We need a portable surface roughness tester for machinists and inspectors who want a number at the machine instead of walking the part to the lab. You stand it on a flat machined face, press start, it draws a stylus across the surface and shows Ra or Rz. The smallest faces are about 90 x 35 mm, so the footprint has to stay inside that. Keep it under 145 mm tall and under 350 g with cells. People will steady it with a hand on top, say 20 N. Plan on 2,000 a year.

It should cover Ra 0.05 to 10 µm and Rz up to 50 µm, within 15%, with cutoffs of 0.25, 0.8 and 2.5 mm and five cutoff lengths per reading. Use a 10 µm, 90° stylus tip so that readings agree with the ones customers already have, and keep its force under 20 mN so it doesn't mark the part. A reading shouldn't take more than 30 seconds. It runs on ordinary AA cells (IEC LR6, up to 14.5 x 50.5 mm), and a set should last at least 1,000 readings. Results also go out through a 3.5 mm three-pole jack, because that's what our adapter cable has.

It will live on the shop floor: oily fingers, coolant, and people who put it down without looking. The front has to wipe clean, and a careless set-down mustn't wreck the stylus. Styluses do wear out, so service should be able to swap the measuring head without opening the case.

## Design

**What the reading asks for**

The finest finish, Ra 0.05 µm, sets the sensing; the 2.5 mm cutoff sets the travel, since five lengths make 12.5 mm. Thirty seconds for a pass and a return means about 1 mm/s. The loads are small: 20 N from a hand on top, under 20 mN at the tip, and whatever a careless set-down does to the head.

**The work as its own datum**

The stylus height has to be measured from something. A straight guide inside the instrument would need to be true to a small part of 0.05 µm over the whole stroke, and the instrument would need levelling to the part. A skid that slides on the surface around the stylus removes both demands: errors of the guide only tilt the head about the skid, right where the stylus sits. The price is that waviness is lost, which Ra and Rz largely filter out anyway.

The skid is hardened 440C stainless, with a 48 mm crown radius and a cone that leads it over edges. The stylus works through a 1 mm hole in its middle.

**Head and drive within 90 mm**

From nose to the end of its spring the head is 50.7 mm long, and it moves 15 mm between hard stops. With a 24 mm gear motor in line that is already 89.7 mm, with no room for coupling, screw or walls. So the drive goes above the head: head axis at 6.8 mm, guide rod at 16.5 and feed screw at 28, all in an aluminium frame that ends at 34 mm. The motor sits over the nose.

Upwards, drive, cells, display and keys one above another would need about 34 + 60 + 40 + 22 = 156 mm, over the limit. The cells therefore lie behind the display and keys, with the main board between. The 30 mm depth divides into 9.35 from face to board back, 2.75 for components, 1.5 of bay floor, 14.8 for the cells and 1.6 of door. Four cells in series give 6 V, which runs the motor without a step-up converter.

**A slow, even pull**

A rack with a 6 mm pinion would turn at about 3 rpm for 1 mm/s, needing a large reduction and putting tooth ripple into the trace. An M4 x 0.5 screw turns at 120 rpm, inside the motor's 200. Its lead angle is 2.5° (0.5 over π x 3.68), so it holds position without power. Pulling 1 N takes 0.08 N·mm before friction; even at 10% efficiency that is 0.8 of the motor's 30.

A nut fixed in the carriage would pass screw run-out to the head. Instead the brass nut is a 6 mm barrel in a 6.05 x 6.5 mm slot: it pushes along the screw and floats across it. The carriage runs on a 4 mm ground rod in two sintered bushes, and a pin in an acetal guide plate stops it rolling. The same pin trips a limit switch 0.75 mm before each hard stop.

Between the switches lie 13.5 mm: five lengths of the 2.5 mm cutoff and 1 mm of run-up. With 12.5 mm alone, backlash would eat into the fifth length. The nut has 0.05 mm of play in its slot, the screw 0.15 mm between collar and clip, and the thread about 0.1 mm. That makes 0.3 mm, which the run-up takes out three times over.

**A head that gives way**

The head hangs on a phosphor bronze leaf 0.3 mm thick with 4 mm free. Its seat slants 1.67°, so off the work the skid hangs 1.2 mm below the sole and the stylus 1.4 mm. Setting the instrument down levels the head. Straightening the leaf gives about 0.23 N at the skid (9.6 N·mm over 41 mm) and the head's weight adds about 0.07 N. The instrument weighs 2.7 N, so the sole stays seated. A pivot with a separate spring would do the same job but add play.

In a knock the casing meets the frame above or the sole below. At the upper stop, with the carriage at its left end, the leaf sees about 285 MPa beside its hole (18.8 N·mm on a 4.4 x 0.3 mm section), or some 400 MPa with the hole's notch factor of 1.4. Hard phosphor bronze yields at about 520 MPa, so it carries the bend; the force of the knock itself comes on top and has yet to be worked out.

**Sixteen millinewtons at the tip**

A piezo element is simple, but a 2.5 mm wave at 1 mm/s is 0.4 Hz, where its charge leaks away. Two coils with ferrite armatures on a rocking lever read position even at standstill. Both air gaps are 0.25 mm on the work. A 16-bit converter over 0.4 mm resolves 0.006 µm.

The lever turns on two torsion bars in a 0.08 mm bronze flexure, free of the play of a pin. The force spring has 0.1 mm wire, a 1 mm mean diameter and 11 coils, so 0.08 N/mm. Squeezed 0.355 mm, it gives 28 mN at 9.9 mm from the pivot, or 15 mN at the tip's 18.5 mm; the lever's weight brings that to about 16. A 50 µm rise or fall changes it by 2 mN. One screw sets this force, another the 0.2 mm stand-out from the skid.

**Making 2,000 a year**

Shells, door and display frame are injection-moulded ABS, which gives bosses, cell bay and latch in one shot and asks for draft and even walls. The frame is cut from an extruded 6063 profile, then milled and reamed. Carriage and head holder are milled 6061. Screw, nut, bush, coupling, casing, support and skid are turned. The sole is laser-cut 304 stainless, because a plastic foot would wear on machined faces; leaf, clamp plates, lever and cell contacts are laser-cut too, and the flexure is blanked from foil. The overlay is embossed polycarbonate film.

Motor, rod, bushes, stylus, LCD, switches, jack, headers and screws are bought.

**Order of assembly**

1. Bond the coils to the pickup board and the armatures and flexure to the lever. Join both to the brass support, slide on the casing, pin it, fit stylus, skid and spring, and set both screws.
2. Build the drive in the frame: motor, coupling, carriage, rod, feed screw, guide plate, then the head's holder on its leaf.
3. Load the front shell with window, overlay, display and board, then the drive and jack.
4. Close the rear shell with its contacts, fit the cells, plug in the head from below, and fit sole and door.

**Check against the brief**

- Footprint: met, 82.4 x 30 mm; 30.1 mm deep over the raised keys.
- Height: met, 128.3 mm to the jack's rim, 129.7 with the stylus hanging.
- Mass: about 280 g estimated; to be weighed.
- 20 N on top: met. The case clears the sole by 0.1 mm, so the push goes through the frame. If the two front bosses take it all, a push at the right end of the top puts 32 N on the nearer one at 4.2 mm, or 13 MPa. Doubled for the sharp corner at its root, that is still under ABS's yield of about 40 MPa.
- Range and 15%: to be tested. The lever can drop 0.2 mm, four times the deepest Rz.
- Five cutoff lengths: met. At 2.5 mm they use 12.5 of the 13.5 mm between switches, and the other 1 mm is run-up against about 0.3 mm of backlash, which is still to be measured. At the left stop the carriage is 1 mm from the coupling, so a shorter drive would have no room for the run-up and this cutoff would read four.
- Stylus: 10 µm, 90° tip bought in. Force met by calculation, 14 to 18 mN over the range; set on a gauge.
- Thirty seconds: met, 27 s for the full stroke and back at 1 mm/s.
- 1,000 readings: to be tested. At an estimated 0.5 W they take 3.8 Wh of roughly 10 in four alkaline cells.
- AA cells and 3.5 mm jack: met for size. Cells of 14.5 x 50.5 mm lie at 14.8 mm pitch with 56.6 mm between plates, which leaves 6.1 mm for the spring. The adapter cable's pin order and signal levels must be asked of the buyer.
- Careless set-down: the head retracts and has stops both ways; knocks to be tested.
- Wiping clean: met on the front, where film and window close the face, but only for shape: a soak in coolant must show that the polycarbonate and ABS don't crack. The sole's slot is open, so coolant on the part can get in. That is the main weak spot, and it stays open: a wiper or boot round the head isn't in the model yet. Without one the user must wipe the part first, which the buyer hasn't agreed to.
- Head swap: met. Four sole screws and one head screw come out, and the case stays shut.

design.py (build123d, millimetres) builds the pieces and their assembly, and ends with product, the parts list, where each made piece names the folder of its shop programs. Its other words: bodies: what moves as one, the first standing still; joins: how the copies of a body hold; joints: a tree, each at 0 in the pose drawn; after: joints that move first; holds_by: the pair that keeps a setting, or hand, or load; stops: copies that meet at the end of a range; couples: gears, screws, belts and cables; followers: pushed along until they touch; springs: their two ends; order: each copy with the way it comes from, and how far; show: about six seconds of the product at work; along: threaded on before the wire is fixed; flexes: a piece that bends as the hinge; yearly: how many are made in a year; spec: the ratings, loads, sizes and flows of such a product; harnesses: wires and cables with their ends, holds and runs, cut to length. Part 1 of 2:

FILE: design.py
"""Handheld surface roughness tester. Heights count from the underside of the sole."""
from functools import cache
from math import asin, cos, degrees, pi, radians, sqrt, tan

from build123d import *


# Case
CASE_W, CASE_H, HALF_D = 81.6, 128, 15
ARCH_R, CORNER_R, EDGE_R = 280, 5.5, 3
FLARE, FLARE_H = 0.4, 4
WALL, FACE_WALL, DRAFT, CORE_DRAFT = 2, 2.3, 1, 0.5
LIP_H, PLAY, BREAK = 1.5, 0.1, 0.3
FACE_IN, BACK_IN = HALF_D - FACE_WALL, HALF_D - WALL
SOLE_T, SOLE_W = 0.91, CASE_W + 2 * FLARE
CASE_FOOT = SOLE_T + PLAY  # the sole bears on the frame alone
PROUD = 1.4  # the stylus below the sole, off the work
SOCKET_X, SOCKET_D, SOCKET_NECK, SOCKET_L = 22.5, 11, 7.6, 11
SOCKET_TILT = degrees(asin(SOCKET_X / ARCH_R))
SOCKET_H = CASE_H - ARCH_R * (1 - cos(radians(SOCKET_TILT)))
MARKS_X, MARK_H, MARK_L, MARK_W = (-30, -18.5, -16), 3.7, 2.8, 0.5
BOSS_D, PILOT_D, PILOT_END = 4.6, 1.8, 13.6  # for 2.2 tapping screws
CASE_SCREWS = [(x, 118) for x in (-32.5, 32.5)]

# Overlay, keys and display
PANEL_W, PANEL_FOOT_W, PANEL_TOP, PANEL_WAIST, PANEL_FOOT, PANEL_R = 65.8, 45.6, 120, 69, 6.5, 4.5
RECESS, FILM_T, EMBOSS, KEY_GAP, KEY_OPENING, KEY_RELIEF = 0.5, 0.254, 0.3, 0.05, (14.4, 11.2), (15, 0.2)
PANEL_Z = HALF_D - RECESS
KEY_D, KEY_PITCH, KEY_ROWS, KEY_TRAVEL = 9.5, 16.4, (60, 47.6), 0.25
KEYS = [(i * KEY_PITCH, h) for h in KEY_ROWS for i in (-1, 0, 1)]
LCD_H, VIEW, RIM, RIM_R = 97.4, (49.6, 29), (54, 33.5), 2
PANE, PANE_T = (58, 37.5), 0.5
GLASS, GLASS_T, LEDGE_T, LEDGE_W, BEZEL, BEZEL_T = (56, 37), 2, 0.8, 2.5, (59, 40), 1
STRIP, STRIP_Y, STRIP_SCREWS = (56, 1.6, 4.25), 17.3, (12, 22.6)  # free size, squeezed 14% by two screws beside each strip
GLASS_Z = FACE_IN - BEZEL_T

# Main board
BOARD_W, BOARD_FOOT, BOARD_TOP, BOARD_T, BOARD_NOTCH = 73.6, 35, 123.2, 1.6, (28, 113.5)
SWITCH_H = 7.5
BOARD_FRONT = PANEL_Z + EMBOSS - KEY_GAP - SWITCH_H
BOARD_REAR = BOARD_FRONT - BOARD_T
BOARD_SCREWS = [(s * x, h) for x, h in ((KEY_PITCH / 2, sum(KEY_ROWS) / 2), (32.5, 85.5), *((STRIP_SCREWS[0], LCD_H + i * STRIP_SCREWS[1]) for i in (-1, 1))) for s in (-1, 1)]
TRIMMERS, PLUGS = {"gain": (-1.5, 41.5), "null": (4, 41.5)}, {"cells": (20.5, 116), "data": (0, 116), "motor": (27, 39.5), "pickup": (17, 39.5)}

# Bay for four IEC LR6 cells, its door and contacts
CELL_D, CELL_L, CELL_PITCH, CELL_Z = 14.3, 50.3, 14.8, 5.9
BAY_H, BAY_L, BAY_W, BAY_WALL, BAY_FLOOR = 75, 57, 59.6, 1.5, -1.4
CELL_ROWS = [BAY_H + (i - 1.5) * CELL_PITCH for i in range(4)]
DOOR_W, DOOR_FOOT, DOOR_TOP, DOOR_T, DOOR_GAP = 65.6, 39.7, 108.2, 1.6, 0.2
DOOR_Z = HALF_D - DOOR_T
TRAY_Z = DOOR_Z - BAY_WALL
TAB_X, TAB_W, TAB_L, TAB_T = 18, 8, 1.4, 1.1
LATCH_W, LATCH_T, LATCH_GAP, LATCH_FOOT, LATCH_PRELOAD = 12, 1.2, 2.2, 3.9, 0.3  # the latch is moulded this much wider than it sits
BARB, BARB_W, NAIL_LIP, NAIL_NOTCH = 0.8, 2.5, (5, 0.6, 0.5), (3.5, 1.1)
LATCH_TOP = DOOR_TOP + LATCH_GAP + LATCH_T
CONTACT_T, CONTACT_R, CONTACT_H, STRAP_W, STRAP_TOP, STRAP_GRIP = 0.38, 0.4, 10, 6, 7, 0.1
STRAP_GAP, STRAP_LEG, STRAP_LEAN, KNEE, STRAP_TIP = BAY_WALL + 0.2, 5.5, 6, 30, 1.8  # free: the leg leans in, its knee presses on the wall, its tip leads in
BRIDGE_W = CELL_PITCH + CONTACT_H
BAY_END = BAY_L / 2 + (CELL_Z - BAY_FLOOR) * tan(radians(CORE_DRAFT))
PLUS_SHOULDER = (0.8, 4)  # proud of the plus plate, and wide: a reversed cell can't reach the plate
BRIDGES, TERMINALS = [(-1, BAY_H - CELL_PITCH), (1, BAY_H), (-1, BAY_H + CELL_PITCH)], [(1, CELL_ROWS[0]), (1, CELL_ROWS[3])]
SPRING_D, SPRING_WIRE, SPRING_FREE, SPRING_L = 5.5, 0.5, 10, 2 * (BAY_END + STRAP_GRIP - CONTACT_T) - CELL_L

SKID_X, STROKE, OVERRUN, LEAD = -20.5, 13.5, 0.75, 0.5  # the stroke holds five 2.5 mm cutoffs and 1 mm of run-up
LEFT_END = MARKS_X[0] - SKID_X - OVERRUN
RIGHT_END = LEFT_END + STROKE + 2 * OVERRUN
PICKUP_H, GUIDE_H, FEED_H, FRAME_TOP, LEFT_WALL_TOP = 6.8, 16.5, 28, 34, 21  # the pickup's axis lies level at this height on the work
FRAME_X, FRAME_WALL, FRAME_FRONT, FRAME_REAR, WEB_T, MOTOR_X = 37, 4, -8.5, 11.5, 2, -11
WALL_X, MIDDLE_X = FRAME_X - FRAME_WALL / 2, MOTOR_X + FRAME_WALL / 2
SKID_ARCH, PICKUP_ARCH = (9, 11.5), (11.4, 11.9)  # width, height
FRAME_SCREWS = [(-22, GUIDE_H), (13.5, 23.5)]
SOLE_SCREWS = [(x, y) for x in (-WALL_X, WALL_X) for y in (-6.3, 6.3)]
SLOT_W, SOLE_SINK, SOLE_HEAD, KEYWAY_D = 9, 3.5, 3, 2.2
M2_HOLE, M16_HOLE = (1.6, 6.5, 2, 5.3), (1.25, 4.8, 1.6, 3.8)  # drill, its depth, tap, its depth
ROD_D, ROD_UNDER, ROD_L, GUIDE_BUSH = 4, 0.02, 50, (4, 6, 5)  # an f7 shaft; bushes: bore, outside, length
SHAFT_D, SPIGOT_D, MOTOR_L, MOTOR_SCREW_Y = 3, 4, 24, 4.5
BUSH_D, BUSH_L, BUSH_FLANGE, SLIP = 5, 4, (6.5, 0.7), 0.03  # the end bush slips into the wall and comes out with the feed screw
BUSH_X = FRAME_X + BUSH_FLANGE[1] - BUSH_L
COUPLING_X, COUPLING_D, COUPLING_L, SET_SCREWS = -5, 8, 13, (2, 10.5)
FEED_X, FEED_D, SEAT_D, JOURNAL_D, RELIEF_D, GROOVE_D, GROOVE_W = 2.5, 4, 2.98, 2.97, 3.3, 2.3, 0.7
THREAD_FROM, THREAD_TO, COLLAR_FROM, FEED_L = 6.9, 29.1, 30.2, 36.7
COLLAR_TO, GROOVE_AT = BUSH_X - FEED_X - 0.05, BUSH_X + BUSH_L - FEED_X
NUT_D, NUT_SLOT, FEED_HOLE = 6, (6.5, 6.05), 4.8  # a barrel nut, which floats across the screw and only pushes along it
BUSH_OVER, DOWEL_UNDER = 0.025, 0.02  # interference of the s7 bushes and the m6 dowel
CARRIAGE_X = FRAME_X - FRAME_WALL - RIGHT_END  # its right face
CARRIAGE_L = CARRIAGE_X + LEFT_END - MOTOR_X - FRAME_WALL
CARRIAGE_W, CARRIAGE_H, TOWER_L, FOOT_L, CARRIAGE_R = 8.5, 9, 9, 5.5, 2.5
PIN_X, PIN_Y, PIN_D, PIN_L, PIN_FOOT = CARRIAGE_X - TOWER_L / 2, -2.4, 2, 10, FEED_H + NUT_SLOT[0] / 2
PLATE_T, PLATE_Y, PLATE_EAR, PLATE_SLOT, PLATE_SCREWS = 1.5, (-5.2, 3), 6, PIN_D + 0.04, [(MIDDLE_X, 0), (WALL_X, 8)]  # its slot guides the trip pin, so the carriage can't roll
LIMIT_H, LIMIT_BODY, LIMIT_REACH, LIMIT_TRIP, LIMIT_TRAVEL = 39, (5, 6, 6), 2.2, 0.6, 2
LIMITS = [(PIN_X + end + s * (PIN_D / 2 - OVERRUN - LIMIT_TRIP + LIMIT_REACH + LIMIT_BODY[0] / 2), s) for end, s in ((LEFT_END, -1), (RIGHT_END, 1))]
CLIP_BASE, CLIP_RISE, WALL_CLIP, CARRIAGE_CLIP = 0.8, 1.5, (MIDDLE_X, 7.5), (20, GUIDE_H + 2)

SKID_D, SKID_FACE_D, SKID_CONE, SKID_R, SKID_BLEND, SKID_FOOT = 7.5, 3, 1.8, 48, 0.8, -PICKUP_H
SKID_SEAT_D, SKID_SEAT_Z, SKID_TOP, SKID_BORE, STYLUS_HOLE, MOUTH_L = 2.8, -2.2, -1.3, 1.5, 1, 1
STYLUS_OUT, STYLUS_D, STYLUS_SHOULDER, STYLUS_TIP = 0.2, 0.5, 0.8, 0.3  # off the work it stands this far out of the skid
NOSE_D, NOSE_BORE, NOSE_TIP, NOSE_FLOOR, NOSE_FLAT, NOSE_END = 6, 3, -3.2, -1.6, 4, 7
CASING_D, CASING_BORE, CASING_FLOOR, CASING_END, KEY_PIN_X, KEY_PIN_L, KEY_HOLE = 9, 8, 10.2, 30.7, 28.7, 6, PIN_D + 0.02
LEVER_T, LEVER_W, LEVER_TIP, LEVER_END, PIVOT_X, LEVER_BOSS, SPRING_SEAT = 1.21, 1.4, -0.8, 25, 18.5, 2, (1.2, 0.35)
REST_X, FORCE_X, ADJUSTER, FORCE_SCREW_Z, FORCE_D, FORCE_WIRE, FORCE_FREE = 5.3, 8.6, (1.6, 2), 2.35, 1.1, 0.1, 2.45  # two screws set the stylus's stand-out and its 16 mN
COILS_X, COIL_D, COIL_H, COIL_HOLE, CORE_D, CORE_H, ARMATURE, AIR_GAP = (PIVOT_X - 5, PIVOT_X + 5), 3.2, 0.9, 3.7, 1.5, 1, (3, 1.8, 0.6), 0.25
FLEXURE_T, FLEXURE_W, FLEXURE_FROM, TORSION_W, PAD_L, BOND = 0.08, 5.8, 11, 0.6, 4, 0.05
SUPPORT_FROM, SUPPORT_END, SUPPORT_D, DECK_T, TANG_Z = CASING_FLOOR + 0.3, 35, CASING_BORE - BOND, 1, -1
CHANNEL_W, CHANNEL_END, RECESS_W, RECESS_END, CHANNEL_R = 4, 25.8, FLEXURE_W + BOND, 26.8, 1.7
DECK_TOP, FLEXURE_Z = LEVER_T / 2 + ARMATURE[2] + AIR_GAP + CORE_H, LEVER_T / 2 + BOND  # both air gaps are even on the work
RECESS_Z = FLEXURE_Z + FLEXURE_T + BOND
SENSOR_W, SENSOR_HEAD_W, SENSOR_T, PLUG_BODY, SOCKET_BODY, PLUG_PITCH, PLUG_PIN, PLUG_TAIL, PLUG_REACH = 3.6, 4.4, 0.8, (1.5, 3.8, 2), (4.3, 4.2, 2), 1.27, 0.4, 2.4, 3
SENSOR_END, PLUG_Z = SUPPORT_END - PLUG_BODY[0], DECK_TOP + SENSOR_T + PLUG_PIN / 2
SOCKET_TAILS = [(SUPPORT_END + SOCKET_BODY[0] + 0.8 + 0.9 * i, (1 - i) * PLUG_PITCH) for i in range(3)]
HOLDER_FROM, HOLDER_W, HOLDER_FOOT = CASING_END + 0.3, 8, -3.3
TANG_SCREW_X = (HOLDER_FROM + SUPPORT_END) / 2
LEAF_T, LEAF_W, LEAF_Z, LEAF_HOLE, CLAMP_L, CLAMP_T, LEAF_SCREW_Y = 0.3, 7.6, -2.5, 3.2, 4.25, 0.76, 1.9
LEAF_END = CARRIAGE_X - SKID_X - FOOT_L + CLAMP_L  # the leaf's ends butt on shoulders, which square the pickup
LEAF_SCREWS_X = (SUPPORT_END + CLAMP_L / 2, LEAF_END - CLAMP_L / 2)
LEAF_SPAN = LEAF_SCREWS_X[1] - LEAF_SCREWS_X[0]
TOWER_Z, FOOT_Z = FRAME_TOP - 0.3 - GUIDE_H, PICKUP_H + LEAF_Z - 0.6 - GUIDE_H  # the carriage's ends, from the guide

# Off the work the pickup hangs on its flat leaf, and the lever lies on its rest screw; on the work both are level
HINGE, PIVOT = Pos(sum(LEAF_SCREWS_X) / 2, 0, LEAF_Z - LEAF_T / 2), Pos(PIVOT_X, 0, FLEXURE_Z + FLEXURE_T / 2)
HANG, REST = degrees(asin((PROUD - STYLUS_OUT) / HINGE.position.X)), degrees(asin(STYLUS_OUT / PIVOT_X))
HANGING = Pos(SKID_X, 0, PICKUP_H) * HINGE * Rot(0, -HANG, 0) * HINGE.inverse()
RESTING = PIVOT * Rot(0, -REST, 0) * PIVOT.inverse()
LEAF_SEAT = Pos(-CARRIAGE_X, 0, -GUIDE_H) * HANGING * Pos(LEAF_END, 0, LEAF_Z)  # on the carriage
REST_Z, FORCE_Z = ((RESTING * Pos(x, 0, z)).position.Z for x, z in ((REST_X, -LEVER_T / 2), (FORCE_X, LEVER_T / 2 - SPRING_SEAT[1])))
FORCE_L = FORCE_SCREW_Z - FORCE_Z

UP, DOWN = (Align.CENTER, Align.CENTER, Align.MIN), (Align.CENTER, Align.CENTER, Align.MAX)
CUT = Mode.SUBTRACT


def level(z):
    return Plane.XY.offset(z)


def turned(points, axis=Axis.Z):
    """A solid of revolution from (radius, length) points."""
    with BuildPart() as part:
        with BuildSketch(Plane.XZ):
            Polygon(*(p if axis == Axis.Z else p[::-1] for p in points), align=None)
        revolve(axis=axis)
    return part.part


def drilled(d, depth, tap=0, tap_depth=0):
    """The room of a blind hole along -z with its drill point; a thread is plain at its major diameter."""
    mouth = [(tap / 2, 0), (tap / 2, -tap_depth), (d / 2, -tap_depth)] if tap else [(d / 2, 0)]
    return turned([(0, 0), *mouth, (d / 2, -depth), (0, -depth - 0.3 * d)])


# The shells lie with x across, y up the case and z outward from their parting.
@cache
def case_outline(inset=0):
    """The case at its parting; inside the wall it runs out past the open foot."""
    foot = -10 if inset else CASE_FOOT
    with BuildSketch() as outline:
        with Locations((0, CASE_H - ARCH_R)):
            Circle(ARCH_R - inset)
        with Locations((0, foot)):
            Rectangle(CASE_W - 2 * inset, 2 * CASE_H, align=(Align.CENTER, Align.MIN), mode=Mode.INTERSECT)
        fillet(outline.vertices().sort_by(Axis.Y)[-2:], CORNER_R - inset)
        for side in () if inset else (-1, 1):
            with BuildLine():
                flare = TangentArc((side * CASE_W / 2, foot + FLARE_H), (side * SOLE_W / 2, foot), tangent=(0, -1))
                Polyline(flare @ 1, (side * CASE_W / 2, foot), flare @ 0)
            make_face()
    return outline.sketch


@cache
def case_half(inset=0, depth=HALF_D):
    with BuildPart() as half:
        extrude(case_outline(inset), depth, taper=DRAFT)
        fillet(half.edges().group_by(Axis.Z)[-1].sort_by(Axis.Y)[1:], EDGE_R - inset)
    return half.part


@cache
def panel_outline(grow=0):
    half, foot_half, drop = PANEL_W / 2, PANEL_FOOT_W / 2, CASE_H - PANEL_TOP
    shoulder = CASE_H - ARCH_R + sqrt((ARCH_R - drop) ** 2 - half**2)
    with BuildSketch() as outline:
        with BuildLine():
            ThreePointArc((-half, shoulder), (0, PANEL_TOP), (half, shoulder))
            Line((-foot_half, PANEL_FOOT), (foot_half, PANEL_FOOT))
            for side in (-1, 1):
                Line((side * half, shoulder), (side * half, PANEL_WAIST))
                TangentArc((side * half, PANEL_WAIST), (side * foot_half, PANEL_FOOT), tangent=(0, -1))
        make_face()
        fillet([v for v in outline.vertices() if abs(v.Y - PANEL_WAIST) > 1], PANEL_R)
        if grow:
            offset(amount=grow)
    return outline.sketch


def socket_notch(side):
    with BuildPart() as notch:
        with BuildSketch(level(-LIP_H - 1)):
            with Locations(Pos(side * SOCKET_X, SOCKET_H) * Rot(0, 0, -side * SOCKET_TILT)):
                Rectangle(SOCKET_NECK + 3 * PLAY, 4 * WALL)
        extrude(amount=LIP_H + 1 + SOCKET_NECK / 2 + PLAY, taper=DRAFT)
    return notch.part


def feed_relief():  # room in lip and wall for the feed screw's end
    with BuildPart() as relief:
        with Locations(((CASE_W - WALL) / 2, FEED_H)):
            Box(WALL, 6, 5, align=(Align.MAX, Align.CENTER, Align.CENTER))
    return relief.part


def make_front_shell():
    with BuildPart() as shell:
        add(case_half())
        add(case_half(WALL, FACE_IN), mode=CUT)
        with BuildSketch():  # lip
            add(case_outline(WALL / 2 + PLAY))
            add(case_outline(WALL), mode=CUT)
            Rectangle(2 * CASE_W, 2 * (SOLE_T + FLARE_H), mode=CUT)
            split(bisect_by=Plane.XZ, keep=Keep.BOTTOM)
        extrude(amount=-LIP_H)
        add([socket_notch(1), feed_relief()], mode=CUT)
        for places, top in ((BOARD_SCREWS + CASE_SCREWS, BOARD_FRONT), (FRAME_SCREWS, -FRAME_FRONT)):  # bosses
            with BuildSketch(level(top)):
                with Locations(*places):
                    Circle(BOSS_D / 2)
            extrude(amount=FACE_IN - top, taper=-DRAFT)
            with BuildSketch(level(top)):
                with Locations(*places):
                    Circle(PILOT_D / 2)
            extrude(amount=PILOT_END - top, taper=CORE_DRAFT, mode=CUT)
        with BuildSketch(level(-FRAME_FRONT)):  # ribs under the frame
            with Locations((0, FRAME_TOP / 2)), GridLocations(2 * WALL_X, 0, 2, 1):
                Rectangle(1.1, FRAME_TOP - 8)
        extrude(amount=FACE_IN + FRAME_FRONT, taper=-DRAFT)
        with BuildSketch(level(PANEL_Z)):  # overlay recess
            add(panel_outline(0.3))
        extrude(amount=RECESS, mode=CUT)
        chamfer(shell.faces().sort_by(Axis.Z)[-1].inner_wires().edges(), 0.4)
        with BuildSketch(level(PANEL_Z)):  # window rebate
            with Locations((0, LCD_H)):
                RectangleRounded(PANE[0] + 4 * PLAY, PANE[1] + 4 * PLAY, RIM_R)
        extrude(amount=-PANE_T, mode=CUT)
        with BuildSketch(level(PANEL_Z)):  # the overlay is left unglued round each key
            with Locations(*KEYS):
                Circle(KEY_RELIEF[0] / 2)
        extrude(amount=-KEY_RELIEF[1], mode=CUT)
        with BuildSketch(level(FACE_IN)):  # display and key openings
            with Locations((0, LCD_H)):
                RectangleRounded(RIM[0] + 2 * PLAY, RIM[1] + 2 * PLAY, RIM_R + PLAY)
            with Locations(*KEYS):
                SlotOverall(*KEY_OPENING)
        extrude(amount=FACE_WALL, mode=CUT)
        with BuildSketch(level(HALF_D)):  # travel marks
            with Locations(*[(x, MARK_H) for x in MARKS_X]):
                Rectangle(MARK_W, MARK_L)
            with Locations(((MARKS_X[1] + MARKS_X[2]) / 2, MARK_H)):
                Rectangle(MARKS_X[2] - MARKS_X[1], MARK_W)
        extrude(amount=-0.4, mode=CUT)
    return shell.part


def bay_box(grow):
    with BuildPart() as box:
        with BuildSketch(level(BAY_FLOOR - grow)):
            with Locations((0, BAY_H)):
                RectangleRounded(BAY_L + 2 * grow, BAY_W + 2 * grow, 1 + grow)
        extrude(amount=DOOR_Z - BAY_FLOOR + grow, taper=-CORE_DRAFT)
    return box.part


def door_outline(grow=0):
    with BuildSketch() as outline:
        with Locations((0, (DOOR_FOOT + DOOR_TOP) / 2)):
            RectangleRounded(DOOR_W + 2 * grow, DOOR_TOP - DOOR_FOOT + 2 * grow, 2 + grow)
    return outline.sketch


def screw_wells(grow):
    """The deep wells of the two upper case screws."""
    with BuildPart() as wells:
        with BuildSketch(level(-BOARD_FRONT + (0 if grow else WALL))):
            with Locations(*CASE_SCREWS):
                Circle(2.3 + grow)
        extrude(amount=BOARD_FRONT + (BACK_IN if grow else HALF_D), taper=-CORE_DRAFT)
    return wells.part


def lip_rebate():
    return extrude(case_outline(WALL / 2), LIP_H + 2 * PLAY)


def door_tray():
    return extrude(level(TRAY_Z) * door_outline(DOOR_GAP + BAY_WALL), BACK_IN - TRAY_Z)


def frame_pads():
    with BuildPart() as pads:
        with BuildSketch(level(FRAME_REAR)):
            with Locations((-WALL_X, GUIDE_H), (WALL_X, GUIDE_H)):
                Circle(3.4)
        extrude(amount=BACK_IN - FRAME_REAR)
    return pads.part


def make_rear_shell():
    with BuildPart() as shell:
        add(case_half())
        add(case_half(WALL, BACK_IN), mode=CUT)
        add([lip_rebate(), socket_notch(-1)], mode=CUT)
        add([door_tray(), bay_box(BAY_WALL), screw_wells(1.2), frame_pads()])
        add([bay_box(0), screw_wells(0)], mode=CUT)
        extrude(level(DOOR_Z) * door_outline(DOOR_GAP), DOOR_T, mode=CUT)
        with BuildSketch(level(BAY_FLOOR)):  # ribs between the cells
            with Locations((0, BAY_H)), GridLocations(0, CELL_PITCH, 1, 3):
                Rectangle(BAY_L / 2, 1.1)
        extrude(amount=3, taper=DRAFT)
        plus_ends = [(-(-1) ** i, y) for i, y in enumerate(CELL_ROWS)]
        with Locations(*[(side * BAY_END, y, BAY_FLOOR) for side, y in plus_ends]):  # shoulders under the plus plates
            Box(2 * (PLUS_SHOULDER[0] + CONTACT_T - STRAP_GRIP), PLUS_SHOULDER[1], CELL_Z - CONTACT_H / 2 - PLAY - BAY_FLOOR, align=UP)
        with BuildSketch(level(BAY_FLOOR)):  # polarity marks
            with Locations(*[(side * (BAY_END - 7), y) for side, y in plus_ends]):
                Rectangle(5, 1)
                Rectangle(1, 5)
        extrude(amount=-0.3, mode=CUT)
        with Locations(*[(x, y, -BOARD_FRONT) for x, y in CASE_SCREWS]):
            Cylinder(1.2, WALL, align=UP, mode=CUT)
        with Locations((-WALL_X, GUIDE_H, HALF_D), (WALL_X, GUIDE_H, HALF_D)):
            CounterBoreHole(1.25, 2.3, 1.9, HALF_D - FRAME_REAR)
        with BuildSketch(level(TRAY_Z)):  # openings for door tabs, latch, trimmers and contacts
            with Locations((-TAB_X, DOOR_FOOT - DOOR_GAP), (TAB_X, DOOR_FOOT - DOOR_GAP)):
                Rectangle(TAB_W + 0.6, 3.8, align=(Align.CENTER, Align.MIN))
            with Locations((0, LATCH_TOP - LATCH_PRELOAD)):
                Rectangle(LATCH_W + 0.6, 2 * LATCH_T + LATCH_GAP + 0.5 - LATCH_PRELOAD, align=(Align.CENTER, Align.MAX))
            with Locations(*TRIMMERS.values()):
                Circle(1.4)
            with Locations(*[(side * (BAY_END + BAY_WALL + 0.65), y) for side, y in BRIDGES + TERMINALS]):
                Rectangle(1.2, STRAP_W + 0.4)
        extrude(amount=HALF_D - TRAY_Z, mode=CUT)
        with Locations(*[(side * (BAY_END + BAY_WALL / 2), y, CELL_Z + STRAP_TOP - CONTACT_R) for side, y in BRIDGES + TERMINALS]):
            Box(BAY_WALL + 1, STRAP_W + 0.4, 1, align=UP, mode=CUT)
        with Locations((0, LATCH_TOP, HALF_D)):  # nail notch
            Cylinder(*NAIL_NOTCH, align=DOWN, mode=CUT)
    return shell.part


def latch_sides():
    with BuildPart() as sides:
        with BuildSketch(level(HALF_D)):
            Rectangle(LATCH_W, 2 * CASE_H)
        extrude(amount=-HALF_D, taper=DRAFT)
    return sides.part


def make_door():
    root, mid, lean = DOOR_TOP - LATCH_T, DOOR_TOP + LATCH_GAP / 2, 0.2
    outer, catch = LATCH_GAP / 2 + LATCH_T - lean, BACK_IN - PLAY
    with BuildPart() as door:
        with BuildSketch(Plane.YZ):  # U-spring latch
            with BuildLine():
                bend = LATCH_FOOT + outer
                Polyline((mid - outer, bend), (root, DOOR_Z), (root, HALF_D), (DOOR_TOP, HALF_D), (mid - outer + LATCH_T, bend))
                ThreePointArc((mid - outer + LATCH_T, bend), (mid, LATCH_FOOT + LATCH_T), (mid + outer - LATCH_T, bend))
                Polyline((mid + outer - LATCH_T, bend), (LATCH_TOP - LATCH_T, HALF_D), (LATCH_TOP, HALF_D), (LATCH_TOP, catch), (mid + outer, bend))
                ThreePointArc((mid + outer, bend), (mid, LATCH_FOOT), (mid - outer, bend))
            make_face()
        extrude(amount=LATCH_W / 2, both=True)
        with BuildSketch(*[Plane.YZ.offset(x) for x in (-LATCH_W / 2, LATCH_W / 2 - BARB_W)]):  # a barb at each side
            with Locations((LATCH_TOP, catch)):
                Polygon((-lean, 0), (-lean, -3), (BARB, -0.4), (BARB, 0), align=None)
        extrude(amount=BARB_W)
        with Locations((0, LATCH_TOP, HALF_D)):  # a lip for the nail between them
            Box(*NAIL_LIP, align=(Align.CENTER, Align.MIN, Align.MAX))
        add(latch_sides(), mode=Mode.INTERSECT)
        extrude(level(DOOR_Z) * door_outline(), DOOR_T)
        with BuildSketch(Plane.YZ.offset(-TAB_X), Plane.YZ.offset(TAB_X)):  # tabs, whose shanks take the latch's push
            with Locations((DOOR_FOOT, TRAY_Z - DOOR_GAP)):
                Polygon((-DOOR_GAP, 0), (-TAB_L, 0), (-TAB_L, -TAB_T), (TAB_T, -TAB_T), (TAB_T, WALL), (-DOOR_GAP, WALL), align=None)
        extrude(amount=TAB_W / 2, both=True)
    return door.part


def key_pillows(skin):
    r = KEY_D / 2 - FILM_T + skin
    with BuildPart() as pillows:
        with Locations(*[(x, y, skin) for x, y in KEYS]):
            Cone(r, r - EMBOSS / 2, EMBOSS, align=UP)
    return pillows.part


def make_overlay():
    with BuildPart() as overlay:
        with BuildSketch():
            add(panel_outline())
            with Locations((0, LCD_H)):
                RectangleRounded(*RIM, RIM_R, mode=CUT)
        extrude(amount=FILM_T)
        add(key_pillows(FILM_T))
        add(key_pillows(0), mode=CUT)
    return overlay.part


def make_window():
    with BuildPart() as window:
        with BuildSketch():
            RectangleRounded(*PANE, RIM_R)
        extrude(amount=PANE_T)
    return window.part


def glass_pocket():
    with BuildPart() as pocket:
        with BuildSketch(level(GLASS_Z)):
            Rectangle(GLASS[0] + 0.5, GLASS[1] + 0.5)
        extrude(amount=BOARD_FRONT - GLASS_Z, taper=-DRAFT)
    return pocket.part


def make_display_frame():
    with BuildPart() as frame:
        with BuildSketch(level(BOARD_FRONT)):
            RectangleRounded(*BEZEL, 1)
        extrude(amount=FACE_IN - BOARD_FRONT, taper=DRAFT)
        with BuildSketch(level(FACE_IN)):  # the rim behind the window
            RectangleRounded(*RIM, RIM_R)
        extrude(amount=PANEL_Z - PANE_T - FACE_IN)
        add(glass_pocket(), mode=CUT)
        with BuildSketch(level(GLASS_Z)):
            RectangleRounded(*VIEW, 1)
        extrude(amount=HALF_D - GLASS_Z, mode=CUT)
    return frame.part


def make_main_board():
    with BuildPart() as board:
        with BuildSketch() as outline:
            right = [(BOARD_W / 2, BOARD_FOOT), (BOARD_W / 2, BOARD_NOTCH[1]), BOARD_NOTCH, (BOARD_NOTCH[0], BOARD_TOP)]
            Polygon(*right, *[(-x, y) for x, y in reversed(right)], align=None)
            fillet(outline.vertices(), 1)
            with Locations(*BOARD_SCREWS):
                Circle(1.2, mode=CUT)
        extrude(amount=BOARD_T)
    return board.part


def make_contact(width):
    """A plate at the cell's end, with a strap that clips over the bay wall."""
    r, top = CONTACT_R + CONTACT_T / 2, STRAP_TOP + CONTACT_T / 2
    with BuildPart() as contact:
        with BuildSketch(Plane.XZ):
            with BuildLine():
                FilletPolyline((-CONTACT_T / 2, 0), (-CONTACT_T / 2, top), (STRAP_GAP - CONTACT_R, top), radius=r)
                bend = JernArc((STRAP_GAP - CONTACT_R, top), (1, 0), r, -90 - STRAP_LEAN)
                leg = Line(bend @ 1, bend @ 1 + (bend % 1) * STRAP_LEG)
                knee = JernArc(leg @ 1, leg % 1, r, KNEE)
                Line(knee @ 1, knee @ 1 + (knee % 1) * STRAP_TIP)
            trace(line_width=CONTACT_T)
        extrude(amount=STRAP_W / 2, both=True)
        with BuildSketch(Plane.YZ):
            RectangleRounded(width, CONTACT_H, 1)
        extrude(amount=-CONTACT_T)
    return contact.part


def make_bridge_contact():
    return make_contact(BRIDGE_W)


def make_end_contact():
    return make_contact(CONTACT_H)


def tube(bore, outside, length):
    return turned([(bore / 2, 0), (outside / 2, 0), (outside / 2, length), (bore / 2, length)])


def make_cell_spring():
    return tube(SPRING_D - 2 * SPRING_WIRE, SPRING_D, SPRING_L)


def sole_outline():
    with BuildSketch() as outline:
        RectangleRounded(SOLE_W, 2 * HALF_D, EDGE_R)
        with Locations((MARKS_X[0] + STROKE / 2, 0)):
            SlotCenterToCenter(RIGHT_END - LEFT_END, SLOT_W, mode=CUT)
    return outline.sketch


def make_sole():
    with BuildPart() as sole:
        extrude(sole_outline(), SOLE_T)
        with Locations(Plane.YX), Locations(*[p[::-1] for p in SOLE_SCREWS]):
            CounterSinkHole(1.1, SOLE_SINK / 2, counter_sink_angle=90)
    return sole.part


def frame_section():
    with BuildSketch() as section:
        with Locations((0, FRAME_FRONT)):
            Rectangle(2 * FRAME_X, WEB_T, align=(Align.CENTER, Align.MIN))
            with Locations((-WALL_X, 0), (MIDDLE_X, 0), (WALL_X, 0)):
                Rectangle(FRAME_WALL, FRAME_REAR - FRAME_FRONT, align=(Align.CENTER, Align.MIN))
        fillet(section.vertices(), 0.5)
    return section.sketch


def make_frame():
    with BuildPart() as frame:
        extrude(level(SOLE_T) * frame_section(), FRAME_TOP - SOLE_T)
        with Locations((-FRAME_X - 1, FRAME_FRONT + WEB_T, LEFT_WALL_TOP)):  # room for the motor
            Box(FRAME_WALL + 3, 2 * HALF_D, FRAME_TOP, align=Align.MIN, mode=CUT)
        with Locations((-WALL_X, 0)):
            Box(FRAME_WALL, *SKID_ARCH, align=UP, mode=CUT)
        with Locations((MIDDLE_X, 0)):
            Box(FRAME_WALL, *PICKUP_ARCH, align=UP, mode=CUT)
        with BuildSketch(Plane.YZ.offset(MOTOR_X)):  # guide rod, motor spigot and screws
            with Locations((0, GUIDE_H)):
                Circle(ROD_D / 2)
            with Locations((0, FEED_H)):
                Circle(SPIGOT_D / 2)
                with GridLocations(2 * MOTOR_SCREW_Y, 0, 2, 1):
                    Circle(0.9)
        extrude(amount=FRAME_WALL, mode=CUT)
        with BuildSketch(Plane.YZ.offset(FRAME_X)):  # guide rod, end bush, and ways for the motor screws' key
            with Locations((0, GUIDE_H)):
                Circle(ROD_D / 2)
            with Locations((0, FEED_H)):
                Circle(BUSH_D / 2)
                with GridLocations(2 * MOTOR_SCREW_Y, 0, 2, 1):
                    Circle(KEYWAY_D / 2)
        extrude(amount=-FRAME_WALL, mode=CUT)
        with Locations(*[Pos(x, FRAME_FRONT + WEB_T, z) * Rot(-90, 0, 0) for x, z in FRAME_SCREWS]):
            Hole(1.2, WEB_T)
        with Locations(*[Pos(x, FRAME_REAR, GUIDE_H) * Rot(-90, 0, 0) for x in (-WALL_X, WALL_X)], *[Pos(x, y, SOLE_T) * Rot(180, 0, 0) for x, y in SOLE_SCREWS]):
            add(drilled(*M2_HOLE), mode=CUT)
        with Locations(*[(x, y, FRAME_TOP) for x, y in [*PLATE_SCREWS, (WALL_X, 0)]]):  # for the guide plate and the end bush's set screw
            add(drilled(*M2_HOLE), mode=CUT)
        with Locations(*[Pos(x, FRAME_FRONT, GUIDE_H) * Rot(90, 0, 0) for x in (MIDDLE_X, WALL_X)]):  # for the rod's set screws
            Hole(1, -FRAME_FRONT)
    return frame.part


def plate_outline():
    left, right, (front, rear), ear = MOTOR_X - 1, FRAME_X + 1, PLATE_Y, PLATE_SCREWS[1][1] + PLATE_EAR / 2
    with BuildSketch() as outline:
        Polygon((left, front), (right, front), (right, ear), (right - PLATE_EAR, ear), (right - PLATE_EAR, rear), (left, rear), align=None)
        fillet(outline.vertices(), 2)
        with Locations((PIN_X + (LEFT_END + RIGHT_END) / 2, PIN_Y)):
            SlotCenterToCenter(RIGHT_END - LEFT_END + 2, PLATE_SLOT, mode=CUT)
    return outline.sketch


def make_guide_plate():
    with BuildPart() as plate:
        extrude(plate_outline(), PLATE_T)
        with Locations(*PLATE_SCREWS):
            Hole(1.1)
    return plate.part


def carriage_outline():
    """Seen from the front, from the guide's axis at the right face."""
    half, top, foot = CARRIAGE_H / 2, TOWER_Z, FOOT_Z
    with BuildSketch() as outline:
        Polygon((0, foot), (0, top), (-TOWER_L, top), (-TOWER_L, half), (-CARRIAGE_L, half), (-CARRIAGE_L, -half), (-FOOT_L, -half), (-FOOT_L, foot), align=None)
        fillet([v for v in outline.vertices() if abs(abs(v.Y) - half) < 0.01 and v.X > -CARRIAGE_L + 1], CARRIAGE_R)
        with Locations((-TOWER_L / 2, FEED_H - GUIDE_H)):
            SlotOverall(*NUT_SLOT, rotation=90, mode=CUT)
    return outline.sketch


def make_carriage():
    with BuildPart() as carriage:
        extrude(Plane.XZ * carriage_outline(), CARRIAGE_W / 2, both=True)
        with BuildSketch(Plane.YZ):
            Circle(GUIDE_BUSH[1] / 2)
            with Locations((0, FEED_H - GUIDE_H)):
                Circle(FEED_HOLE / 2)
        extrude(amount=-CARRIAGE_L, mode=CUT)
        with Locations((-TOWER_L / 2, PIN_Y, TOWER_Z)):
            Hole((PIN_D - DOWEL_UNDER) / 2, TOWER_Z + GUIDE_H - FEED_H)
        with Locations(LEAF_SEAT):  # the leaf's slanted seat, up to its shoulder
            Box(2 * CLAMP_L, CARRIAGE_W, 2, align=(Align.MAX, Align.CENTER, Align.MAX), mode=CUT)
        with Locations(LEAF_SEAT * Pos(-CLAMP_L / 2, 0) * Rot(180, 0, 0)), GridLocations(0, 2 * LEAF_SCREW_Y, 1, 2):
            add(drilled(*M16_HOLE), mode=CUT)
    return carriage.part


def feed_screw_profile():
    r, seat, journal = FEED_D / 2, SEAT_D / 2, JOURNAL_D / 2
    return [(seat, 0), (seat, THREAD_FROM - 1.2), (r, THREAD_FROM), (r, THREAD_TO), (RELIEF_D / 2, THREAD_TO), (RELIEF_D / 2, COLLAR_FROM), (r, COLLAR_FROM), (r, COLLAR_TO),
            (journal, COLLAR_TO), (journal, GROOVE_AT), (GROOVE_D / 2, GROOVE_AT), (GROOVE_D / 2, GROOVE_AT + GROOVE_W), (journal, GROOVE_AT + GROOVE_W), (journal, FEED_L - 0.2), (journal - 0.2, FEED_L)]


def make_feed_screw():  # M4 x 0.5, with a groove for a DIN 6799 clip
    return turned([(0, 0), *feed_screw_profile(), (0, FEED_L)])


def make_feed_nut():
    with BuildPart() as nut:
        Cylinder(NUT_D / 2, CARRIAGE_W, rotation=(90, 0, 0))
        Hole(FEED_D / 2)
    return nut.part


def end_bush_profile():
    r, (flange_d, flange_t) = (BUSH_D - SLIP) / 2, BUSH_FLANGE
    return [(r - 0.1, 0), (r, 0.1), (r, BUSH_L - flange_t), (flange_d / 2, BUSH_L - flange_t), (flange_d / 2, BUSH_L)]


def make_end_bush():
    return turned([(SHAFT_D / 2, 0), *end_bush_profile(), (SHAFT_D / 2, BUSH_L)])


def make_coupling():
    with BuildPart() as coupling:
        Cylinder(COUPLING_D / 2, COUPLING_L, align=UP)
        chamfer(coupling.edges().filter_by(GeomType.CIRCLE).sort_by(Axis.Z)[-1], BREAK)
        Hole(SHAFT_D / 2)
        with Locations(*[Pos(0, COUPLING_D / 2, z) * Rot(-90, 0, 0) for z in SET_SCREWS]):
            Hole(1, COUPLING_D / 2)
    return coupling.part


def leaf_plate(length, thickness, rows):
    with BuildPart() as plate:
        with BuildSketch():
            RectangleRounded(length, LEAF_W, 0.5)
            with GridLocations(LEAF_SPAN, 2 * LEAF_SCREW_Y, rows, 2):
                Circle(0.9, mode=CUT)
        extrude(amount=thickness)
    return plate.part


def make_leaf_spring():  # its hole softens it to 0.3 N at the skid
    with BuildPart() as leaf:
        add(leaf_plate(LEAF_SPAN + CLAMP_L, LEAF_T, 2))
        Hole(LEAF_HOLE / 2)
    return leaf.part


def make_clamp_plate():
    return leaf_plate(CLAMP_L, CLAMP_T, 1)


def make_holder():  # the pickup's tang slides onto its step, up to the shoulder
    end = SUPPORT_END + CLAMP_L
    with BuildPart() as holder:
        with BuildSketch(Plane.XZ):
            Polygon((HOLDER_FROM, HOLDER_FOOT), (SUPPORT_END, HOLDER_FOOT), (SUPPORT_END, LEAF_Z), (end, LEAF_Z), (end, DECK_TOP),
                    (SUPPORT_END, DECK_TOP), (SUPPORT_END, TANG_Z), (HOLDER_FROM, TANG_Z), align=None)
        extrude(amount=HOLDER_W / 2, both=True)
        with Locations((TANG_SCREW_X, 0)):
            Hole(1.05)
        with Locations((LEAF_SCREWS_X[0], 0)), GridLocations(0, 2 * LEAF_SCREW_Y, 1, 2):
            Hole(0.8)
    return holder.part


def make_support():
    with BuildPart() as support:
        add(turned([(0, SUPPORT_FROM), (SUPPORT_D / 2, SUPPORT_FROM), (SUPPORT_D / 2, SUPPORT_END - BREAK), (SUPPORT_D / 2 - BREAK, SUPPORT_END), (0, SUPPORT_END)], Axis.X))
        split(bisect_by=level(DECK_TOP), keep=Keep.BOTTOM)
        with Locations((CASING_END, 0, TANG_Z)):  # tang
            Box(CASING_D, CASING_D, CASING_D, align=(Align.MIN, Align.CENTER, Align.MAX), mode=CUT)
        for end, width, ceiling in ((CHANNEL_END, CHANNEL_W, DECK_TOP - DECK_T), (RECESS_END, RECESS_W, RECESS_Z)):  # the lever's channel, and the recess that places the flexure
            with BuildSketch(level(ceiling)):
                RectangleRounded(2 * end, width, CHANNEL_R)
            extrude(amount=-CASING_D, mode=CUT)
        with Locations(*[(x, 0, DECK_TOP) for x in COILS_X]):
            Hole(COIL_HOLE / 2)
        for x, d in ((KEY_PIN_X, KEY_HOLE), (TANG_SCREW_X, 2)):
            with Locations((x, 0)):
                Hole(d / 2)
    return support.part


def casing_nose():
    return [(NOSE_D / 2 - BREAK, NOSE_TIP), (NOSE_D / 2, NOSE_TIP + BREAK), (NOSE_D / 2, NOSE_END), (CASING_D / 2 - BREAK, NOSE_END), (CASING_D / 2, NOSE_END + BREAK)]


def make_casing():
    with BuildPart() as casing:
        add(turned([(0, NOSE_TIP), *casing_nose(), (CASING_D / 2, CASING_END), (CASING_BORE / 2, CASING_END), (CASING_BORE / 2, CASING_FLOOR),
                    (NOSE_BORE / 2, CASING_FLOOR), (NOSE_BORE / 2, NOSE_FLOOR), (0, NOSE_FLOOR - 0.18 * NOSE_BORE)], Axis.X))
        with Locations((NOSE_FLAT, 0, SKID_SEAT_Z)):  # the flat that squares the skid
            Box(2 * SKID_D, NOSE_D, NOSE_D, align=(Align.MAX, Align.CENTER, Align.MAX), mode=CUT)
        for x, d, side in ((0, SKID_SEAT_D, DOWN), (REST_X, ADJUSTER[0], DOWN), (KEY_PIN_X, KEY_HOLE, DOWN), (FORCE_X, ADJUSTER[0], UP)):
            with Locations((x, 0)):
                Cylinder(d / 2, CASING_D, align=side, mode=CUT)
    return casing.part


def skid_crown():
    """Crown, blend and lead-in cone, as radius and height."""
    face = SKID_FACE_D / 2
    with BuildSketch() as section:
        with BuildLine():
            crown = TangentArc((0, SKID_FOOT), (face, SKID_FOOT + SKID_R - sqrt(SKID_R**2 - face**2)), tangent=(1, 0))
            Polyline(crown @ 1, (SKID_D / 2, SKID_FOOT + SKID_CONE), (SKID_D / 2, SKID_SEAT_Z), (0, SKID_SEAT_Z), crown @ 0)
        make_face()
        fillet(section.vertices().sort_by(Axis.Y)[1], SKID_BLEND)
    return section.sketch


def make_skid():
    with BuildPart() as skid:
        revolve(Plane.XZ * skid_crown())
        with Locations((0, 0, SKID_TOP)):  # spigot and bore
            Cylinder((SKID_SEAT_D - BOND) / 2, SKID_TOP - SKID_SEAT_Z, align=DOWN)
            add(drilled(SKID_BORE, SKID_TOP - SKID_FOOT - MOUTH_L), mode=CUT)
        Hole(STYLUS_HOLE / 2)
    return skid.part


def lever_outline():
    with BuildSketch() as outline:
        with Locations(((LEVER_TIP + LEVER_END) / 2, 0)):
            SlotOverall(LEVER_END - LEVER_TIP, LEVER_W)
        with Locations((FORCE_X, 0)):
            Circle(LEVER_BOSS / 2)
    return outline.sketch


def make_lever():
    with BuildPart() as lever:
        extrude(lever_outline(), LEVER_T / 2, both=True)
        Hole((STYLUS_D + BOND) / 2)
        with Locations((FORCE_X, 0, LEVER_T / 2)):
            add(drilled(*SPRING_SEAT), mode=CUT)
    return lever.part


def flexure_outlines():
    """Blank and window as x, y and corner radius: a frame, and two torsion bars with the lever's pad between them."""
    rail, r = CHANNEL_W / 2, FLEXURE_T
    bar = lambda side: [(PIVOT_X + side * x, y, r) for x, y in ((TORSION_W / 2, rail), (TORSION_W / 2, LEVER_W / 2), (PAD_L / 2, LEVER_W / 2))]
    halves = [(RECESS_END, FLEXURE_W / 2, CHANNEL_R), (FLEXURE_FROM, FLEXURE_W / 2, r), (FLEXURE_FROM, rail, r), *bar(-1)], [(CHANNEL_END, rail, CHANNEL_R), *bar(1)]
    return [half + [(x, -y, r) for x, y, r in reversed(half)] for half in halves]


def make_flexure():  # flat and unstrained on the work
    with BuildPart() as flexure:
        with BuildSketch(level(FLEXURE_Z)) as blank:
            for corners, mode in zip(flexure_outlines(), (Mode.ADD, CUT)):
                Polygon(*[c[:2] for c in corners], align=None, mode=mode)
            fillet(blank.vertices().filter_by_position(Axis.X, CHANNEL_END - PLAY, RECESS_END + PLAY), CHANNEL_R)
        extrude(amount=FLEXURE_T)
    return flexure.part


def make_force_spring():
    return tube(FORCE_D - 2 * FORCE_WIRE, FORCE_D, FORCE_L)


def make_armature():
    with BuildPart() as armature:
        Box(*ARMATURE, align=UP)
    return armature.part


def make_core():
    with BuildPart() as core:
        Cylinder(CORE_D / 2, CORE_H, align=DOWN)
    return core.part


def make_coil():  # its two leads go through the board above it
    return tube(CORE_D + 0.05, COIL_D, -COIL_H)


def make_pickup_board():  # narrow inside the casing's bore, wider behind it for the plug
    with BuildPart() as board:
        with BuildSketch() as outline:
            side = [(SUPPORT_FROM, SENSOR_W / 2), (CASING_END, SENSOR_W / 2), (SENSOR_END - PLUG_TAIL, SENSOR_HEAD_W / 2), (SENSOR_END, SENSOR_HEAD_W / 2)]
            Polygon(*[(x, -y) for x, y in side], *reversed(side), align=None)
            fillet(outline.vertices(), 0.5)
        extrude(amount=SENSOR_T)
    return board.part


# Bought parts, without their insides
def make_screw(d, length, head_d, head_h, socket=0, sunk=False):
    """A pan, socket or countersunk head screw; a set screw has no head."""
    head = [(0, 0), (head_d / 2, 0), (head_d / 2, -0.1), (d / 2, -head_h)] if sunk else [(0, head_h), (0.35 * head_d, head_h), (head_d / 2, head_h / 2), (head_d / 2, 0), (d / 2, 0)]
    with BuildPart() as screw:
        add(turned([*(head if head_h else [(0, 0), (d / 2, 0)]), (d / 2, 0.3 - length), (d / 2 - 0.2, -length), (0, -length)]))
        with BuildSketch(level(0 if sunk else head_h)):
            if socket:
                RegularPolygon(socket / 2, 6, major_radius=False)
            else:
                Rectangle(0.8 * d, 0.25 * d)
                Rectangle(0.25 * d, 0.8 * d)
        extrude(amount=-0.45 * d, mode=CUT)
    return screw.part


def make_dowel(d, length):
    return turned([(0, 0), (0.4 * d, 0), (d / 2, d / 10), (d / 2, length - d / 10), (0.4 * d, length), (0, length)])


def make_bush(bore, outside, length):  # the pressing mandrel sizes the bore
    return tube(bore, outside + BUSH_OVER, length)


def make_stylus():  # its shoulder squares it in the lever and sets its length
    shank, shoulder, tip = STYLUS_D / 2, STYLUS_SHOULDER / 2, STYLUS_TIP / 2
    return turned([(0, SKID_FOOT), (tip, SKID_FOOT + tip), (shoulder, -LEVER_T / 2), (shank, -LEVER_T / 2), (shank, LEVER_T / 2), (0, LEVER_T / 2)])

def make_pickup_plug():
    with BuildPart() as plug:
        Box(*PLUG_BODY, align=(Align.MAX, Align.CENTER, Align.CENTER))
        with Locations((PLUG_REACH, 0)), GridLocations(0, PLUG_PITCH, 1, 3):
            Box(PLUG_TAIL + PLUG_BODY[0] + PLUG_REACH, PLUG_PIN, PLUG_PIN, align=(Align.MAX, Align.CENTER, Align.CENTER))
    return plug.part


def make_pickup_socket():  # its tails are cropped in steps for the lead
    along = (Align.MIN, Align.CENTER, Align.CENTER)
    with BuildPart() as socket:
        Box(*SOCKET_BODY, align=along)
        for x, y in SOCKET_TAILS:
            with Locations((0, y)):
                Box(x - SUPPORT_END, PLUG_PIN, PLUG_PIN, align=along)
                Box(PLUG_REACH + 0.3, PLUG_PIN, PLUG_PIN, align=along, mode=CUT)
    return socket.part


def make_e_clip():
    with BuildPart() as clip:
        add(tube(GROOVE_D, 6, 0.6))
        Box(0.84 * GROOVE_D, 6, 2, align=(Align.CENTER, Align.MAX, Align.CENTER), mode=CUT)
    return clip.part


def make_motor():
    with BuildPart() as motor:
        Cylinder(6, MOTOR_L, align=DOWN)
        Box(10, 12, MOTOR_L, align=DOWN, mode=Mode.INTERSECT)
        Box(10, 12, 9, align=DOWN)
        Cylinder(SPIGOT_D / 2 - 0.01, 0.7, align=UP)
        with Locations((0, 0, -MOTOR_L)), GridLocations(0, 7, 1, 2):
            Box(1.5, 0.3, 1.5, align=DOWN)
        Hole(SHAFT_D / 2 + 0.02, 2)
        with GridLocations(0, 2 * MOTOR_SCREW_Y, 1, 2):
            Hole(0.8, 2.7)
    return motor.part


def make_motor_shaft():
    with BuildPart() as shaft:
        with Locations((0, 0, -2)):
            Cylinder(SHAFT_D / 2 - 0.01, 12, align=UP)
        with Locations((0, SHAFT_D / 2, 2)):
            Box(SHAFT_D, 1, 8, align=UP, mode=CUT)
    return shaft.part


def make_cell():
    r = CELL_D / 2
    return turned([(0, 0), (r - 0.4, 0), (r, 0.5), (r, CELL_L - 1.7), (r - 0.4, CELL_L - 1.2), (2.55, CELL_L - 1.2), (2.55, CELL_L), (0, CELL_L)])


def make_lcd():
    with BuildPart() as lcd:
        Box(*GLASS, LEDGE_T, align=DOWN)
        Box(GLASS[0], GLASS[1] - 2 * LEDGE_W, GLASS_T, align=DOWN)
    return lcd.part


def make_key_switch():
    with BuildPart() as switch:
        Box(6, 6, 3.5, align=UP)
        with GridLocations(0, 4.5, 1, 2):
            Box(9, 0.7, 0.3, align=UP)
        with Locations((0, 0, 3.5)):
            Hole(1.8, 1.5 + KEY_TRAVEL)
    return switch.part


def make_limit_switch():
    with BuildPart() as switch:
        Box(*LIMIT_BODY, align=UP)
        with Locations(Pos(LIMIT_BODY[0] / 2, 0, LIMIT_BODY[2] / 2) * Rot(0, 90, 0)):
            Hole(1.25, 2 + LIMIT_TRAVEL)
    return switch.part


def make_socket():  # for a 3.5 mm three-pole jack plug
    with BuildPart() as socket:
        Cone(SOCKET_D / 2, SOCKET_D / 2 - 0.6, 0.8, align=UP)
        Box(SOCKET_NECK, SOCKET_NECK, SOCKET_L + 3.5, align=DOWN)
        with Locations((0, 0, -WALL - 0.2)):
            Box(SOCKET_NECK + 2, SOCKET_NECK + 2, 1.2, align=DOWN)
        with Locations((-SOCKET_NECK / 2, 0, -SOCKET_L)), GridLocations(0, 2.5, 1, 3):
            Box(3, 0.3, 1.5)
        Hole(1.8, SOCKET_L + 2.5)
    return socket.part


def make_lead_clip():
    with BuildPart() as clip:
        Box(4, 7, CLIP_BASE, align=UP)
        with BuildSketch(Plane.YZ):
            with Locations((0, CLIP_RISE)):
                Circle(CLIP_RISE)
                Circle(CLIP_RISE - CLIP_BASE, mode=CUT)
                Rectangle(0.6, 2 * CLIP_RISE, align=(Align.CENTER, Align.MIN), mode=CUT)
        extrude(amount=1.5, both=True)
    return clip.part


def at(x, y, height):
    return [x, y, height + PROUD]


BASE = Pos(at(0, 0, 0))
FRONT, BACK = BASE * Rot(90, 0, 0), BASE * Rot(90, 180, 0)
PICKUP, LEVER, SOCKET = BASE * HANGING, BASE * HANGING * RESTING, BASE * Pos(SOCKET_X, 0, SOCKET_H) * Rot(0, SOCKET_TILT, 0)
ALONG_X, FROM_REAR, FROM_BELOW = Rot(0, 90, 0), Rot(-90, 0, 0), Rot(180, 0, 0)

if __name__ == "__main__":
    tapping, clamp_screw, m2_screw = make_screw(2.2, 6.5, 4.2, 1.8), make_screw(1.6, 4, 3.2, 1.3), make_screw(2, 5, 4, 1.6)
    set_screw, adjuster = make_screw(2, 3, 2, 0, socket=0.9), make_screw(*ADJUSTER, 0, 0, socket=0.7)
    feed = lambda x: BASE * Pos(x, 0, FEED_H) * ALONG_X
    guide = lambda x: BASE * Pos(x, 0, GUIDE_H) * ALONG_X
    display = lambda z: FRONT * Pos(0, LCD_H, z)
    bay_end = lambda side, y: BACK * Pos(side * (BAY_END + STRAP_GRIP), y, CELL_Z) * Rot(0, 0, 90 - 90 * side)
    cells = [bay_end((-1) ** i, y) * Pos(-CONTACT_T, 0, 0) * Rot(0, -90, 0) for i, y in enumerate(CELL_ROWS)]
    limits = [BACK * Pos(-x, LIMIT_H, -BOARD_REAR) * Rot(0, 0, 90 - 90 * side) for x, side in LIMITS]
    leaf_z = LEAF_Z - LEAF_T
    assembly = Compound(children=[
        FRONT * make_front_shell(),  # Front shell-1
        BACK * make_rear_shell(),  # Rear shell-1
        BACK * make_door(),  # Battery door-1
        FRONT * Pos(0, 0, PANEL_Z) * make_overlay(),  # Overlay-1
        display(PANEL_Z - PANE_T) * make_window(),  # Window-1
        display(0) * make_display_frame(),  # Display frame-1
        display(GLASS_Z) * make_lcd(),  # LCD-1
        display(BOARD_FRONT) * Box(GLASS[0], GLASS[1] - 2 * LEDGE_W, 2.2, align=UP),  # Backlight-1
        *[display(GLASS_Z - LEDGE_T) * Pos(0, y) * Box(*STRIP, align=DOWN) for y in (-STRIP_Y, STRIP_Y)],  # Contact strip
        BACK * Pos(0, 0, -BOARD_FRONT) * make_main_board(),  # Main board-1
        *[FRONT * Pos(x, y, BOARD_FRONT) * make_key_switch() for x, y in KEYS],  # Key switch
        *[FRONT * Pos(x, y, BOARD_FRONT + SWITCH_H) * Cylinder(1.75, SWITCH_H - 2, align=DOWN) for x, y in KEYS],  # Key plunger
        *[place * make_limit_switch() for place in limits],  # Limit switch
        *[place * Pos(LIMIT_BODY[0] / 2 + LIMIT_REACH, 0, LIMIT_BODY[2] / 2) * ALONG_X * Cylinder(1.2, 2 + LIMIT_REACH, align=DOWN) for place in limits],  # Limit plunger
        *[BASE * Pos(x, -BOARD_REAR, h) * FROM_REAR * tapping for x, h in BOARD_SCREWS],  # Board screw
        SOCKET * make_socket(),  # Data socket-1
        *[bay_end(*p) * Rot(0, CORE_DRAFT, 0) * make_bridge_contact() for p in BRIDGES],  # Bridge contact
        *[bay_end(*p) * Rot(0, CORE_DRAFT, 0) * make_end_contact() for p in TERMINALS],  # End contact
        *[place * make_cell_spring() for place in cells],  # Cell spring
        *[place * Pos(0, 0, SPRING_L) * make_cell() for place in cells],  # Cell
        *[BASE * Pos(x, WALL - BOARD_FRONT, h) * FROM_REAR * tapping for x, h in CASE_SCREWS],  # Upper case screw
        *[BASE * Pos(x, HALF_D - 1.9, GUIDE_H) * FROM_REAR * make_screw(2, 6, 4, 1.6) for x in (-WALL_X, WALL_X)],  # Lower case screw
        BASE * make_sole(),  # Sole-1
